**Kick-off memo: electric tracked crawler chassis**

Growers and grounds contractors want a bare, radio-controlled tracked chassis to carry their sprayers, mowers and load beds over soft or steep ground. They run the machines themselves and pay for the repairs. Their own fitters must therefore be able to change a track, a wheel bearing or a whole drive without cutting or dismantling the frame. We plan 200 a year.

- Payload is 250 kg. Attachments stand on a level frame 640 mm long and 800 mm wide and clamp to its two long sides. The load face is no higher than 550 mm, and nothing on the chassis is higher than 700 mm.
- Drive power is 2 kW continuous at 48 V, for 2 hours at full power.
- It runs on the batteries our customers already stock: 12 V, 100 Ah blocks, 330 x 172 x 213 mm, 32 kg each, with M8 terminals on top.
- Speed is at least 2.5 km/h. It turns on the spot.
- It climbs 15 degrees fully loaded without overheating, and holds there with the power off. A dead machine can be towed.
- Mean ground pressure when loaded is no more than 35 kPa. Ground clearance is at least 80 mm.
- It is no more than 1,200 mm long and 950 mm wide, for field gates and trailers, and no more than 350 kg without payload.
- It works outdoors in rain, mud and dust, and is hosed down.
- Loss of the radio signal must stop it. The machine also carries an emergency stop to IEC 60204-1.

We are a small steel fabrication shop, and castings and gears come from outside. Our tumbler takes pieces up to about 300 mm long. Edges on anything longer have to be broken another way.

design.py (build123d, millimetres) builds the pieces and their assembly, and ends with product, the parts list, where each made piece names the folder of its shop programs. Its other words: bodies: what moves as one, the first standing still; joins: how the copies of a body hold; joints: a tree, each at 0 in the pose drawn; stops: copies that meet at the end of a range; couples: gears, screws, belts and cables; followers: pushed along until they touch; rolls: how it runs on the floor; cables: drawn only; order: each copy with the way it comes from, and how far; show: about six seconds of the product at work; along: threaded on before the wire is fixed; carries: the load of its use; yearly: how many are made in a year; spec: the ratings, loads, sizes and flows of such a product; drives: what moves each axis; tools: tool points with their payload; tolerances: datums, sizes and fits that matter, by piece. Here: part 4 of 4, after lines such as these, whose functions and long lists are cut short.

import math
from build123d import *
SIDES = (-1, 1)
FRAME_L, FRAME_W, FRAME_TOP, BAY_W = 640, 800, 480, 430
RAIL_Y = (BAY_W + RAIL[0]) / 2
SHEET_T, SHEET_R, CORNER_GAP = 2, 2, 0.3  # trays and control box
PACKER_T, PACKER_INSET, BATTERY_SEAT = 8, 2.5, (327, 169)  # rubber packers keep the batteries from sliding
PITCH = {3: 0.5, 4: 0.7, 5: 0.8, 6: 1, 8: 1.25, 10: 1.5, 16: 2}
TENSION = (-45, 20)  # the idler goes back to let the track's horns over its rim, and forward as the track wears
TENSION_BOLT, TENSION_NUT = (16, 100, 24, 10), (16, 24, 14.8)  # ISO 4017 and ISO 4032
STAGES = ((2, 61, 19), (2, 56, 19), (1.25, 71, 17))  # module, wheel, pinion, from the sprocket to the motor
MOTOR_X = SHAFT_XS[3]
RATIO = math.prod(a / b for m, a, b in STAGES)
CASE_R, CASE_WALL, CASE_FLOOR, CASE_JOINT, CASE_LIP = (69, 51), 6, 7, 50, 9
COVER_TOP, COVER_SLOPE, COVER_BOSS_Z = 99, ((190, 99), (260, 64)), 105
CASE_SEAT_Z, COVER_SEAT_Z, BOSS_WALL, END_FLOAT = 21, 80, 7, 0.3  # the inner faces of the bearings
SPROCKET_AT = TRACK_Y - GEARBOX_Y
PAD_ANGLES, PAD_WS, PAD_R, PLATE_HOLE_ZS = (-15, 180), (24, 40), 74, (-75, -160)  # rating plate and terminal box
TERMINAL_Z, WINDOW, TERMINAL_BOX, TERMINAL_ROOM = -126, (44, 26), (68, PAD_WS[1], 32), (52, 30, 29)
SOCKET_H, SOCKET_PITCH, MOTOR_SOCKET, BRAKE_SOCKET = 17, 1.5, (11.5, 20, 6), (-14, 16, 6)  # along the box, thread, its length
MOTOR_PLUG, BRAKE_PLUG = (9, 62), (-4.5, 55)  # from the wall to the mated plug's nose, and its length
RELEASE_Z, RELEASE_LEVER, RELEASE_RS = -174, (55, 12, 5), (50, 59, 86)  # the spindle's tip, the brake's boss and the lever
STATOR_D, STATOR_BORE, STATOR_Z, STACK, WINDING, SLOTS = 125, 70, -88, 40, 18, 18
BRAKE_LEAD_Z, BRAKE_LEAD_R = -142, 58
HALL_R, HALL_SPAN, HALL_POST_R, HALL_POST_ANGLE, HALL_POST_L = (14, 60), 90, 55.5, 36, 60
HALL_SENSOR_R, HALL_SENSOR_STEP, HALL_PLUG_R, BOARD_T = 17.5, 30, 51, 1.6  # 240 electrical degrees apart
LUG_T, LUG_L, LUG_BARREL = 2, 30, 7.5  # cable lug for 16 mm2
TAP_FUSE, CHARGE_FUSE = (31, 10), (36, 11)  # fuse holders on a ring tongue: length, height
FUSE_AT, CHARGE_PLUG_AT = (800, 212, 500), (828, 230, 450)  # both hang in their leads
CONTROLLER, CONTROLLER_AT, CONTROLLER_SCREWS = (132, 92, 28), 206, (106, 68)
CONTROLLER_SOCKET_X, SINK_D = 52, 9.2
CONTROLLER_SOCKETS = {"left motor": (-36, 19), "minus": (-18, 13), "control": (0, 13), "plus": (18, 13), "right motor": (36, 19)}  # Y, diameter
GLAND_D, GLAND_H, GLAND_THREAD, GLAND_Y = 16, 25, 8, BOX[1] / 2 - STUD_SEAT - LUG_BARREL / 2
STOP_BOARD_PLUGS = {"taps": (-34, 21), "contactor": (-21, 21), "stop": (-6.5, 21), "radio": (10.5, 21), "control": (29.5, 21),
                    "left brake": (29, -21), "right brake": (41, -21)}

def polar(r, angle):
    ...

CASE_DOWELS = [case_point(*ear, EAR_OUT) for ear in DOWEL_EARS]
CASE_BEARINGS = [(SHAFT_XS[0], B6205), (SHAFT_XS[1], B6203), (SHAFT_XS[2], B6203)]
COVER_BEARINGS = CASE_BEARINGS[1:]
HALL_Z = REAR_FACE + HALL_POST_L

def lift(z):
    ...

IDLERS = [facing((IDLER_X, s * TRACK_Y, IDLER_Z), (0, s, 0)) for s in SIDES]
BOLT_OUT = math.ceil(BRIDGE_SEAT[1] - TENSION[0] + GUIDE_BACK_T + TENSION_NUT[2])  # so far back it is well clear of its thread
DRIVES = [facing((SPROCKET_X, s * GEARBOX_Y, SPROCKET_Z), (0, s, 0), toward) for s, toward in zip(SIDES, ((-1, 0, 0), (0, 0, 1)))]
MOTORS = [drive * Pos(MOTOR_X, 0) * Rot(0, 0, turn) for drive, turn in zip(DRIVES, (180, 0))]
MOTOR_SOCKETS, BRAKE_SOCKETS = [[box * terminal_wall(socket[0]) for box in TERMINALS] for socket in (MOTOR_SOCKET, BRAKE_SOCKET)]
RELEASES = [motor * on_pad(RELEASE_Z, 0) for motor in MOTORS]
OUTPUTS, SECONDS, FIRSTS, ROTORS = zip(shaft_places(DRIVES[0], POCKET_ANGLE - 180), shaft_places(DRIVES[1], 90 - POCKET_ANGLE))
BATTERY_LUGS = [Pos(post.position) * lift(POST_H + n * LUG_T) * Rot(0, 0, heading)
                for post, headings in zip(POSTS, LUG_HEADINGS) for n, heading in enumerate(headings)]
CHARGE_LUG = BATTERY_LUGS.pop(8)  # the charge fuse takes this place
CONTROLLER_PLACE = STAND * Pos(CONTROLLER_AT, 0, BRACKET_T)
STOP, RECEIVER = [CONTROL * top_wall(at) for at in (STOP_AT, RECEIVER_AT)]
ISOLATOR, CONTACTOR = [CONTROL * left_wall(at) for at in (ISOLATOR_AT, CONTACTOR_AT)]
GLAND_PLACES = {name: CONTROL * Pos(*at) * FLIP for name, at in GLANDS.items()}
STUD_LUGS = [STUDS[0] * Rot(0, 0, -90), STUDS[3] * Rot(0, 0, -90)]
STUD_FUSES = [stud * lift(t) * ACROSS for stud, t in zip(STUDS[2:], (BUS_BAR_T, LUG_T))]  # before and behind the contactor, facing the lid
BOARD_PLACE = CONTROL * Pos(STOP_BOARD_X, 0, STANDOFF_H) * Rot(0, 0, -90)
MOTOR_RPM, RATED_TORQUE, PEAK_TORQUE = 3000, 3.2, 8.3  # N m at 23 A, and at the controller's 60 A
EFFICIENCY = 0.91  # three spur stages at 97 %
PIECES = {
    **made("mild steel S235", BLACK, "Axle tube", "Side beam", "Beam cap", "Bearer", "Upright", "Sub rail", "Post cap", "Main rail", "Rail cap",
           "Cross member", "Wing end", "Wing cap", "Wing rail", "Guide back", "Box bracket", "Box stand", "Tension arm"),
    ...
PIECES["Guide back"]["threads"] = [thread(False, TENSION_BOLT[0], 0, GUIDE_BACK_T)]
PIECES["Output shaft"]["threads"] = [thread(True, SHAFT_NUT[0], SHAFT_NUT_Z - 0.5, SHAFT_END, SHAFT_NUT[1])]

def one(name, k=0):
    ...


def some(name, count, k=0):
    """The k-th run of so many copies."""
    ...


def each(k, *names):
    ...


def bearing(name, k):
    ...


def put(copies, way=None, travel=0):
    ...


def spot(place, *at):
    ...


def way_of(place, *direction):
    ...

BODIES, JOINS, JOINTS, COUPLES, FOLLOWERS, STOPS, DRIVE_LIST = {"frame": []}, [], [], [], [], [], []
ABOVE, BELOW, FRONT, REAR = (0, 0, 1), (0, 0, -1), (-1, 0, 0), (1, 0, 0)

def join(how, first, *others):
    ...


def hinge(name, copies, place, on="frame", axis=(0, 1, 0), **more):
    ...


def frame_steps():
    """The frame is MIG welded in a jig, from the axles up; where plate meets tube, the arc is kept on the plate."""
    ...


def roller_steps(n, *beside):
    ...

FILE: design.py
def idler_steps(k):
    side, out, inward = SIDE_NAMES[k], (0, SIDES[k], 0), (0, -SIDES[k], 0)
    wheel, axle, bridge, bolt, lock, spacer, back = each(k, "Idler", "Idler axle", "Tension bridge", "Tension bolt", "Tension lock nut", "Idler spacer", "Guide back")
    clips, seals, races = some("Idler bore circlip", 2, k), some("Idler seal", 2, k), some("Idler bearing outer ring", 2, k)
    arms, collars, axle_clips = some("Tension arm", 2, k), some("Idler collar", 2, k), some("Idler axle circlip", 2, k)
    o_rings = some("Idler collar O-ring", 2, k)
    slide, screw, nut = f"{side} tension", f"{side} tension bolt", f"{side} lock nut"
    BODIES.update({slide: [bridge, *arms, axle, spacer, *collars, *o_rings, *axle_clips, *some("Idler bearing inner ring", 2, k)], screw: [bolt], nut: [lock]})
    at, pitch = spot(IDLERS[k], 0, 0, 0), PITCH[TENSION_BOLT[0]]
    take_up, right_out = [round(360 * way / pitch) for way in (TENSION[1], BOLT_OUT)]
    JOINTS.extend([
        {"name": slide, "type": "slide", "on": "frame", "moves": slide, "at": at, "axis": list(FRONT), "range": list(TENSION)},
        {"name": screw, "type": "screw", "on": "frame", "moves": screw, "at": at, "axis": list(REAR), "pitch": pitch,
         "range": [-take_up, right_out], "comes_out": True, "after": {nut: take_up}, "holds_by": [lock, back]},
        {"name": nut, "type": "screw", "on": screw, "moves": nut, "at": at, "axis": list(REAR), "pitch": pitch, "range": [0, take_up]}])
    FOLLOWERS.append({"joint": slide, "between": [bridge, bolt], "toward": -1})  # the track's pull, not a spring, keeps the yoke on the bolt
    STOPS.extend([{"joint": slide, "at": TENSION[0], "between": [bridge, back]}, {"joint": screw, "at": -take_up, "between": [lock, back]}])
    hinge(f"{side} idler", [wheel, *clips, *seals, *races], IDLERS[k], on=slide)
    COUPLES.append({"follows": f"{side} idler", "drive": f"{side} sprocket", "between": [wheel, one("Sprocket", k)], "belt": one("Track", k)})
    join("weld", bridge, *arms)
    join("press", wheel, *races, *seals)
    join("snap", wheel, *clips)
    join("snap", axle, *axle_clips)
    return [{"group": f"{side} yoke", "steps": [put(bridge), put(arms[0], inward, 20), put(arms[1], out, 20)]},
            {"group": f"{side} inner collar", "steps": [put(collars[0]), put(o_rings[0], inward, 15)]},
            {"group": f"{side} outer collar", "steps": [put(collars[1]), put(o_rings[1], out, 15)]},
            {"group": f"{side} idler", "steps": [
                put(wheel), put(clips[0], inward, 20), put(bearing("Idler bearing", 2 * k), out, 90), put(spacer, out, 80),
                put(bearing("Idler bearing", 2 * k + 1), out, 30), put(clips[1], out, 20), put(seals[0], inward, 20), put(seals[1], out, 20),
                put(f"@{side} inner collar", inward, 20), put(f"@{side} outer collar", out, 20), put(f"@{side} yoke", REAR, 160), put(axle, out, 130),
                put(axle_clips[0], inward, 20), put(axle_clips[1], out, 20)]},
            {"group": screw, "steps": [put(bolt), put(lock, FRONT, 90)]},
            put(f"@{side} idler", FRONT, 320), put("@" + screw, REAR, BOLT_OUT)]


def motor_steps(k):
    side, out, inward, pad = SIDE_NAMES[k], (0, SIDES[k], 0), (0, -SIDES[k], 0), way_of(RELEASES[k], 0, 0, 1)
    shaft, rotor, magnet, disc, fan, fan_clip, clip = each(k, "Motor shaft", "Motor rotor", "Hall magnet ring", "Brake disc", "Fan", "Fan circlip", "Motor shaft circlip")
    housing, front, rear, stator, stator_pin, bore_clip = each(k, "Motor housing", "Front shield", "Rear shield", "Motor stator", "Stator pin", "Front shield circlip")
    seal, fan_seal, release_seal, brake, lever = each(k, "Motor seal", "Fan end seal", "Release spindle seal", "Brake body", "Brake release lever")
    front_rings, rear_rings, keys, keyed = bearing("Front motor bearing", k), bearing("Rear motor bearing", k), each(k, "Rotor key", "Brake key"), way_of(ROTORS[k], 1, 0, 0)
    lever_clip, to_window = one("Release spindle clip", k), way_of(MOTORS[k], 0, 0, TERMINAL_Z - WINDOW[0] / 4 - RELEASE_Z)
    hinge(f"{side} motor", [shaft, rotor, magnet, *keys, disc, fan, fan_clip, clip, front_rings[1], rear_rings[1]], ROTORS[k])
    hinge(f"{side} brake release", [lever, lever_clip], RELEASES[k] * lift(PAD_R), axis=pad, range=[0, 90], holds_by=[brake, lever])
    join("press", shaft, rotor, *keys, front_rings[1], rear_rings[1])
    join("glue", shaft, magnet)
    join("glue", housing, stator)
    join("snap", shaft, clip, fan_clip)
    join("press", housing, stator_pin, release_seal)
    join("press", front, seal)
    join("press", rear, fan_seal)
    join("snap", front, bore_clip)
    join("snap", lever, lever_clip)
    # The motor's screws are all set with thread lock, and its shields with sealant; neither is drawn
    # The lever's clip is pushed on and the leads are plugged through the window last, just before the terminal box closes it
    return [{"group": f"{side} rotor", "steps": [put(shaft), put(keys[0], keyed, 15), put(rotor, inward, 200), put(magnet, inward, 130), put(keys[1], keyed, 10)]},
            {"group": f"{side} stator", "steps": [put(housing), put([stator_pin, release_seal], pad, 20), put([stator, *some("Stator winding", 2, k)], out, 100)]},
            {"group": f"{side} brake", "steps": [
                put(rear), put(rear_rings, out, 20), put([brake, disc], out, 20), put(some("Brake screw", 3, k), out, 70),
                put(some("Hall board post", 2, k), out, 60), put(one("Hall sensor board", k), out, 20), put(some("Hall board screw", 2, k), out, 15)]},
            {"group": f"{side} terminal box", "steps": [
                put(one("Terminal box", k)), put(each(k, "Motor socket", "Brake socket"), way_of(MOTOR_SOCKETS[k], 0, 0, 1), 20)]},
            {"group": f"{side} motor", "steps": [
                put(front), put(front_rings, inward, 30), put(bore_clip, inward, 15), put(f"@{side} rotor", inward, 80), put(clip, out, 60), put(seal, out, 60),
                put(f"@{side} stator", inward, 230), put(some("Front shield screw", 4, k), out, 40), put(f"@{side} brake", inward, 130),
                put(some("Rear shield screw", 4, k), inward, 35), put(fan_seal, inward, 45), put(fan, inward, 40), put(fan_clip, inward, 15),
                put(one("Fan cowl", k), inward, 70),
                *[put(one("Cowl screw with thread lock", 4 * k + n), way_of(MOTORS[k], *polar(1, 90 * n), 0), 15) for n in range(4)],
                put(lever, pad, 30), {"put": [lever_clip], "path": [to_window, way_of(RELEASES[k], 0, 0, 30)]},
                put(one("Terminal box gasket", k), pad, 20), put(f"@{side} terminal box", pad, 20),
                put(some("Terminal box screw", 2, k), pad, 45)]}]


def drive_steps(k):
    side, out, inward = SIDE_NAMES[k], (0, SIDES[k], 0), (0, -SIDES[k], 0)
    case, cover, housing, seal, bore_clip = each(k, "Gear case", "Gear cover", "Axle housing", "Axle seal", "Axle bearing circlip")
    shaft, gear, key, clip, spacer = each(k, "Output shaft", "Output gear", "Output gear key", "Output gear circlip", "Sprocket spacer")
    hub = each(k, "Sprocket key", "Sprocket", "Sprocket washer", "Castle nut", "Castle nut pin")
    inside, outside, across = bearing("Output bearing", k), bearing("Axle bearing", k), way_of(OUTPUTS[k], 1, 0, 0)
    hinge(f"{side} sprocket", [shaft, gear, key, clip, spacer, *hub, inside[1], outside[1]], OUTPUTS[k] * lift(SPROCKET_AT))
    join("press", shaft, gear, key, hub[0], hub[4], inside[1], outside[1])
    join("snap", shaft, clip)
    join("press", case, *some("Case dowel", 2, k))
    join("press", housing, seal)
    join("snap", housing, bore_clip)
    order = [{"group": f"{side} output shaft", "steps": [put(shaft), put(key, across, 15), put(gear, out, 330), put(clip, out, 300), put(inside, inward, 20)]}]
    joint, wheel = f"{side} sprocket", gear
    for n, (name, gear_name, places, from_side) in enumerate((("Second countershaft", "Middle gear", SECONDS, out), ("First countershaft", "Input gear", FIRSTS, inward))):
        counter, counter_gear, counter_key, body = one(name, k), one(gear_name, k), one("Gear key", 2 * k + n), f"{side} {name.lower()}"
        ends = [bearing("Countershaft bearing", 4 * k + 2 * n + e) for e in (0, 1)]
        hinge(body, [counter, counter_gear, counter_key, ends[0][1], ends[1][1]], places[k])
        join("press", counter, counter_gear, counter_key, ends[0][1], ends[1][1])
        COUPLES.append({"follows": body, "drive": joint, "ratio": -STAGES[n][1] / STAGES[n][2], "between": [counter, wheel]})
        order.append({"group": body, "steps": [put(counter), put(counter_key, way_of(places[k], 1, 0, 0), 15), put(counter_gear, from_side, 45),
                                               put(ends[0], inward, 15), put(ends[1], out, 15)]})
        joint, wheel = body, counter_gear
    COUPLES.append({"follows": f"{side} motor", "drive": joint, "ratio": -STAGES[2][1] / STAGES[2][2], "between": [one("Motor shaft", k), wheel]})
    DRIVE_LIST.append({"joint": f"{side} sprocket", "by": each(k, "Motor stator", "Motor rotor"), "rated": round(RATED_TORQUE * RATIO * EFFICIENCY),
                       "peak": round(PEAK_TORQUE * RATIO * EFFICIENCY), "speed": round(MOTOR_RPM * 6 / RATIO), "brake": True})
    # The gearbox is filled to its level plug with fluid grease, NLGI 00: 0.6 litres in the lying left one, 1.3 in the upright right one
    # Its joint, both spigots, its plugs and the screws inside it are set in anaerobic sealant and thread lock, which are not drawn
    return order + motor_steps(k) + [
        {"group": f"{side} gears", "steps": [  # the wheels reach between their neighbours' bearings, so the shafts are meshed in a nest and go in together
            put(f"@{side} second countershaft"), put(f"@{side} output shaft", way_of(DRIVES[k], -1, 0, 0), 50),
            put(f"@{side} first countershaft", way_of(DRIVES[k], 1, 0, 0), 50)]},
        {"group": f"{side} cover", "steps": [put(cover), put(housing, out, 20), put(some("Axle housing screw", 8, k), inward, 40),
                                             put([one("Breather plug", k), *some("Gearbox plug", 2, k)], out, 15)]},
        {"group": f"{side} drive", "steps": [
            put(case), put(some("Case dowel", 2, k), out, 20), put(f"@{side} gears", out, 90),
            put(f"@{side} cover", out, 300), put(some("Case screw", 8, k), out, 35), put(outside, out, 140), put(bore_clip, out, 120),
            put(spacer, out, 120), put(seal, out, 120), put(f"@{side} motor", inward, 60), put(some("Motor screw", 4, k), out, 70)]},
        put(f"@{side} drive", REAR, 420), put(some("Drive bolt", 4, k), out, 40),
        put(hub[0], across, 15), *roller_steps(2 * k + 1, hub[1]),  # the sprocket's teeth reach between the rear roller's discs, so both slide on together
        put(hub[2], out, 30), put(hub[3], out, 30), put(hub[4], across, 35)]


def control_steps():
    box, left, right = one("Control box"), (0, -1, 0), (0, 1, 0)
    stop, isolator = each(0, "Emergency stop body", "Emergency stop button"), each(0, "Isolator switch", "Isolator knob")
    BODIES["stop button"] = [stop[1]]
    JOINTS.append({"name": "stop button", "type": "slide", "on": "frame", "moves": "stop button", "at": spot(STOP, 0, 0, 0), "axis": list(BELOW), "range": [0, 5], "holds_by": stop})
    hinge("isolator", [isolator[1]], ISOLATOR, axis=left, range=[0, 90], holds_by=isolator)
    join("press", box, *some("Lid nut", 6), *some("Box nut", 4), *some("Board standoff", 4))
    join("glue", one("Box lid"), one("Lid gasket"))

    def from_inside(copies, *moves):
        return {**put(copies), "path": [*moves, [110, 0, 0]]}

    # Box and controller are wired on the bench; their leads are plugged into the motors once the stand is bolted on
    return [{"group": "lid", "steps": [put(one("Box lid")), put(one("Lid gasket"), FRONT, 10)]},
            {"group": "control box", "steps": [
                put(box), *[{"put": some("Lid nut", 3, n), "path": [[-5, 0, 0], [0, 0, -20 * s], [20, 0, 0]]} for n, s in enumerate(SIDES)],
                put(some("Box nut", 4), REAR, 100), put(some("Board standoff", 4), FRONT, 15),
                put(some("Cable gland", 5), FRONT, 15), {"put": some("Gland nut", 5), "path": [[15, 0, 0], [0, 0, -20], [90, 0, 0]]},
                from_inside(one("Stop board"), [10, 0, 0], [0, 0, 20]), put(some("Stop board screw", 4), REAR, 100),
                from_inside(one("Radio receiver"), [0, 0, -32]), put(one("Antenna"), ABOVE, 15),
                from_inside(isolator[0], [0, 15, 0], [0, 0, -15]), put(one("Isolator nut"), left, 15), put(isolator[1], left, 20),
                from_inside(one("Contactor"), [0, 2, 0]), put(some("Contactor screw with thread lock", 2), left, 15),
                from_inside([one("Bus bar"), one("Cable lug", 9), one("Cable lug", 10)], [0, 15, 0], [0, 0, -15]),
                from_inside(some("Tap fuse", 2), [0, 13, 0]), from_inside(some("Stud nut", 4), [0, 13, 0], [0, 0, -15]),
                put(stop, ABOVE, 20), from_inside(one("Emergency stop nut"), [0, 0, -25]), from_inside(one("Emergency stop contacts"), [0, 0, -10])]},
            {"group": "stand", "steps": [
                put(one("Box stand")), put(one("Motor controller"), FRONT, 120), put(some("Controller screw with thread lock", 4), REAR, 15),
                put("@control box", REAR, 40), put(some("Box bolt", 4), FRONT, 20)]},
            put("@stand", REAR, 240), *[put(some("Stand bolt", 2, k), way, 20) for k, way in enumerate((left, right))],
            put(each(0, "Motor plug", "Brake plug"), ABOVE, 16),
            {"put": each(1, "Motor plug", "Brake plug"), "path": [[-18, 0, 0], [0, 0, -8], [0, -100, 0], [300, 0, 0]]},
            put("@lid", REAR, 20), put(some("Lid screw", 6), REAR, 15)]


def battery_steps():
    order = []
    for k, name in enumerate(("Front", "Left", "Right", "Raised")):
        parts = each(k, "Battery", "Battery lid", "Plus terminal resin", "Minus terminal resin") + some("Battery terminal", 2, k) + [one(f"{name} battery strap")]
        join("rests", parts[0], one("Shelf mat" if name == "Raised" else "Tray mat"))
        order.append({"put": parts, "path": [[0, 0, PACKER_T + 2], [80, 0, 0], [0, 0, 280]]} if name == "Front" else put(parts, ABOVE, 280))
    upper = [one("Cable lug", 2), one("Charge fuse")]  # the charge leads lie on top of the others
    return order + [put([one("Cable lug", n) for n in range(9) if n != 2], ABOVE, 60), put(upper, ABOVE, 60),
                    put(some("Terminal bolt", 8), ABOVE, 60), put(each(0, "Main plug", "Charge plug", "Charge plug cap"), ABOVE, 80)]


SIDE_NAMES = ("left", "right")
ORDER = (frame_steps() + roller_steps(0) + roller_steps(2) + drive_steps(0) + drive_steps(1) + idler_steps(0) + idler_steps(1)
         + [{"put": [one("Track", k)], "in_place": "wound"} for k in (0, 1)] + control_steps() + battery_steps())


def cable(d, colour, *marks):
    """A mark is a point, or a (point, direction) in a lug, gland or plug; at both ends the direction points into the cable."""
    points = [Vector(mark[0] if len(mark) == 2 else mark) for mark in marks]
    ways = [Vector(mark[1]) if len(mark) == 2 else ((points[k] - points[k - 1]).normalized() + (points[k + 1] - points[k]).normalized()).normalized()
            for k, mark in enumerate(marks)]
    ways[-1] = -ways[-1]
    return {"d": d, "finish": f"{colour} plastic", "through": [["frame", [round(v, 2) for v in p], [round(v, 3) for v in w]] for p, w in zip(points, ways)]}


def end_at(place, at, direction):
    return spot(place, *at), way_of(place, *direction)


def lug_end(n):
    return end_at((BATTERY_LUGS + STUD_LUGS)[n], (LUG_L, 0, LUG_BARREL / 2), (1, 0, 0))


def fuse_end(n):
    return end_at(STUD_FUSES[n], (TAP_FUSE[0] - 8, 0, TAP_FUSE[1]), (0, 0, 1))


def gland_way(name, inward=True):
    way = [end_at(GLAND_PLACES[name], (0, 0, z), (0, 0, -1 if inward else 1)) for z in (GLAND_H, -GLAND_THREAD)]
    return way if inward else way[::-1]


def socket(name):
    y, d = CONTROLLER_SOCKETS[name]
    return end_at(CONTROLLER_PLACE, (CONTROLLER_SOCKET_X, y, CONTROLLER[2] + d), (0, 0, 1))


def board_plug(name, shift=0):
    x, y = STOP_BOARD_PLUGS[name]
    return end_at(BOARD_PLACE, (x + shift, y, BOARD_T), (0, 0, 1))


def plug_end(place, plug):
    return end_at(place, (0, 0, sum(plug)), (0, 0, 1))


LEADS = ((3, "yellow"), (3, "green"), (3, "blue"), (2, "white"), (3, "grey"), (2, "black"))  # three phases, thermistor, Hall board, brake
LEAD_WAYS = ([[(-57, -8, -122), (-84, -6, -133)], [(-59, -4, -123), (-84, -3, -137)], [(-57, 4, -122), (-82, 1, -130)],
              [(-56, 8, -118), (-79, 3, -127)], [(-80, 0, -138)], [(-72, -9, -140), (-88, -11, -118)]],
             [[(-55, 9, -120), (-84, 4, -112)], [(-55, 4, -120), (-84, 1, -116)], [(-56, -1, -120), (-81, 0, -111)],
              [(-56, -7, -117), (-78, -4, -112)], [(-78, 1, -122)], [(-83, 5, -141)]])  # left and right motor


def motor_leads(k):
    """From winding, Hall board and brake through the window to the backs of the two sockets."""
    motor, coil, flip = MOTORS[k], STATOR_Z - WINDING, SIDES[k]

    def contact(x, y):
        return end_at(MOTOR_SOCKETS[k], (flip * x, y, -MOTOR_SOCKET[2]), (0, 0, -1))

    starts = [((-44, flip * y, coil), (0, 0, -1)) for y in (9, 4, -1, -7)]
    starts += [((3 - HALL_R[1], 0, HALL_Z + BOARD_T + 2), (-1, 0, 0)), ((-BRAKE_LEAD_R, 0, BRAKE_LEAD_Z), (-1, 0, 0))]
    ends = [contact(4, 4), contact(0, 4), contact(4, -1), contact(3, -5), contact(-4, -2), end_at(BRAKE_SOCKETS[k], (0, 0, -BRAKE_SOCKET[2]), (0, 0, -1))]
    return [cable(d, colour, end_at(motor, *start), *[spot(motor, *at) for at in way], end)
            for (d, colour), start, way, end in zip(LEADS, starts, LEAD_WAYS[k], ends)]


FUSE_OUT = (FUSE_AT[0], FUSE_AT[1], FUSE_AT[2] - 60)
CHARGE_PINS = [((CHARGE_PLUG_AT[0], CHARGE_PLUG_AT[1] + s * 8, CHARGE_PLUG_AT[2]), BELOW) for s in SIDES]

# Electrics
# 48 V rail: four 12 V 100 Ah batteries in series, 46 A at rated load and 120 A at peak, on 16 mm2 leads. Plus runs through the
#   100 A fuse, the isolator, the bus bar and the contactor to the controller; minus runs straight to it. The frame is isolated.
# Charging: 59 V, 15 A through the capped charge plug, on its own two leads, with a 20 A fuse on the pack's plus post.
# 48 V stop rail, 1.3 A: from a 3 A tap fuse on the bus bar to the stop board and the radio receiver; on through both contacts of the
#   stop button, the receiver's stop relay and the board's self-holding relay to the contactor's coil, both brake coils, the controller's
#   enable input and the precharge resistor, whose lead has the second tap fuse. Its minus returns in the control cable.
# Stopping: the stop button, the transmitter's stop or a lost signal cuts the drives and closes the brakes. Only the transmitter's
#   start, through the mirror contact of an open contactor, brings the rail back.
# 5 V rail: from the controller, 0.05 A, to both Hall boards.
# Motors: one controller channel each, 23 A rated and 60 A peak. A plugged cable of 3 x 4 mm2 and seven screened cores carries the
#   phases, the Hall board's five leads and the winding's thermistor, by which the controller cuts its current back from 120 C.
#   The fans turn with the motors' shafts.
# Brakes: 0.52 A each on a plugged two-core cable from the stop board's brake output, which the controller's release signal switches.
#   Without current each is let off by the lever on its motor.
CABLES = [
    cable(7, "black", lug_end(0), (166, -56, 454), (192, -14, 452), (226, 6, 438), (275, 8, 435), (330, 8, 435), (385, 18, 441), (420, 36, 446), lug_end(6)),
    cable(7, "black", lug_end(5), (265, 52, 446), (311, 84, 450), (371, 105, 451), (440, 128, 444), (500, 132, 442), (528, 110, 426), (528, 50, 408),
          (530, -40, 399), (526, -79, 414), (498, -85, 437), (440, -52, 440), (400, -18, 448), (347, 4, 457), (292, 16, 460), (250, 10, 454), lug_end(4)),
    cable(7, "black", lug_end(3), (520, -86, 432), (548, -125, 405), (571, -181, 392), (615, -201, 392), (670, -203, 396), (715, -200, 430),
          (726, -197, 485), (690, -198, 556), (659, -196, 596), lug_end(8)),
    cable(7, "black", lug_end(1), (180, 174, 442), (240, 187, 442), (368, 190, 442), (480, 182, 441), (528, 165, 428), (555, 135, 385), (578, 105, 345),
          (624, 59, 332), (696, 22, 322), (761, -14, 271), socket("minus")),
    cable(7, "red", lug_end(7), (707, 131, 604), (760, 115, 607), (792, 68, 604), (792, 5, 604), (748, -24, 605), (705, -12, 617), (673, 14, 617), (669, 46, 605),
          (697, 72, 599), (745, 94, 600), (783, 128, 591), (797, 178, 560), (FUSE_AT, ABOVE)),
    cable(7, "red", (FUSE_OUT, BELOW), (790, 208, 410), (755, 200, 392), (680, 200, 388), (600, 198, 386), (565, 172, 378), (565, 140, 350), (600, 118, 337),
          (680, 90, 337), (750, 40, 331), (805, -11, 347), *gland_way("plus in"), lug_end(9)),
    cable(7, "red", lug_end(10), *gland_way("plus out", False), (834, -15, 294), (789, -9, 307), (768, 5, 285), (782, 18, 258), socket("plus")),
    cable(5, "red", end_at(CHARGE_LUG, (CHARGE_FUSE[0], 0, CHARGE_FUSE[1] / 2), (1, 0, 0)), (650, 200, 598), (700, 222, 566), (770, 244, 490), (787, 251, 426),
          (807, 246, 413), (825, 240, 424), CHARGE_PINS[1]),
    cable(5, "black", lug_end(2), (116, 88, 442), (141, 44, 438), (172, 24, 434), (225, 24, 434), (300, 24, 434), (370, 26, 434), (405, 12, 435), (445, 10, 444), (489, 24, 456),
          (520, 50, 446), (545, 120, 430), (575, 185, 404), (640, 207, 404), (740, 210, 404), (805, 220, 404), (826, 222, 426), CHARGE_PINS[0]),
    cable(12, "black", plug_end(MOTOR_SOCKETS[0], MOTOR_PLUG), (557, 58, 372), (556, 13, 383), (563, -45, 350), (605, -81, 335), (680, -69, 332), (750, -44, 280), socket("left motor")),
    cable(12, "black", plug_end(MOTOR_SOCKETS[1], MOTOR_PLUG), (734, -47, 347), (720, -29, 303), (747, 14, 266), (785, 35, 258), socket("right motor")),
    cable(5, "black", plug_end(BRAKE_SOCKETS[0], BRAKE_PLUG), (570, 46, 336), (620, 36, 336), (700, 34, 336), (790, 20, 343), *gland_way("left brake"),
          (924, 20, 325), (930, 28, 270), (920, 29, 234), board_plug("left brake")),
    cable(5, "black", plug_end(BRAKE_SOCKETS[1], BRAKE_PLUG), (765, -68, 352), (765, -35, 332), (805, 8, 317), *gland_way("right brake"),
          (918, 26, 303), (926, 40, 265), (917, 41, 234), board_plug("right brake")),
    cable(5, "grey", socket("control"), (806, -4, 263), (797, 5, 288), (818, 18, 302), *gland_way("control"), (944, -2, 294), (960, 27, 293), (935, 46, 280), board_plug("control")),
    cable(3, "grey", end_at(STOP, (5, 0, -47), (0, 0, -1)), (950, 10, 295), (925, -2, 274), board_plug("stop")),
    cable(3, "grey", end_at(RECEIVER, (-10, 0, -SHEET_T - 24), (0, 0, -1)), (942, 38, 305), (928, 18, 274), board_plug("radio")),
    cable(3, "grey", end_at(CONTACTOR, (-20, 0, -24), (-1, 0, 0)), (927, -30, 265), (907, -23, 268), board_plug("contactor")),
    cable(2, "red", fuse_end(0), (962, 4, 300), (966, -2, 272), (945, -30, 258), (915, -37, 268), board_plug("taps", -2)),
    cable(2, "red", fuse_end(1), (956, 2, 279), (950, -7, 264), (915, -30, 262), board_plug("taps", 2)),
    *motor_leads(0), *motor_leads(1),
]


def gearbox_half(z, bearings, pilot):
    """Dowel holes, bearing seats and the pilot for the motor or the axle housing are cut in one set-up, true to each other."""
    dowels = [{"at": [round(x, 2), round(y, 2), CASE_JOINT + (5 if z > CASE_JOINT else -5)], "size": "H7", "position": 0.05} for x, y in CASE_DOWELS]
    bores = [{"at": at, "size": "H7", "position": 0.05, "ra": 1.6} for at in [[x, 0, z] for x, _ in bearings] + [pilot]]
    return {"general": "ISO 2768-mK", "features": dowels + bores}


PAYLOAD = 250  # kg, spread over both main rails
product = {
    "name": "Electric tracked crawler chassis robot, 48 V",
    "yearly": 200,
    "pieces": PIECES,
    "bodies": BODIES,
    "joins": JOINS,
    "joints": JOINTS,
    "stops": STOPS,
    "couples": COUPLES,
    "followers": FOLLOWERS,
    "drives": DRIVE_LIST,
    "rolls": {"along": list(FRONT), "wheels": [[f"{side} sprocket", one("Sprocket", k)] for k, side in enumerate(SIDE_NAMES)]},
    "tools": [{"on": one("Main rail", k), "at": [FRAME_L / 2, s * RAIL_Y, FRAME_TOP], "payload_kg": PAYLOAD / 2} for k, s in enumerate(SIDES)],
    "carries": [{"on": some("Main rail", 2), "newtons": round(9.81 * PAYLOAD)}],
    "tolerances": {"Gear case": gearbox_half(CASE_SEAT_Z - 5, CASE_BEARINGS, [MOTOR_X, 0, CASE_FLOOR / 2]),
                   "Gear cover": gearbox_half(COVER_SEAT_Z + 5, COVER_BEARINGS, [0, 0, COVER_TOP])},
    "cables": CABLES,
    "order": ORDER,
    "show": [{"move": {"roll": 700}, "seconds": 3}, {"move": {"roll": 0}, "seconds": 3}],
    "spec": {"grams": 290000,
             "size": [1080, 846, None], "volts": 48, "watts": 2000, "run_hours": 2, "use": "vehicle, outdoor"},  # the hours at full rated power
}
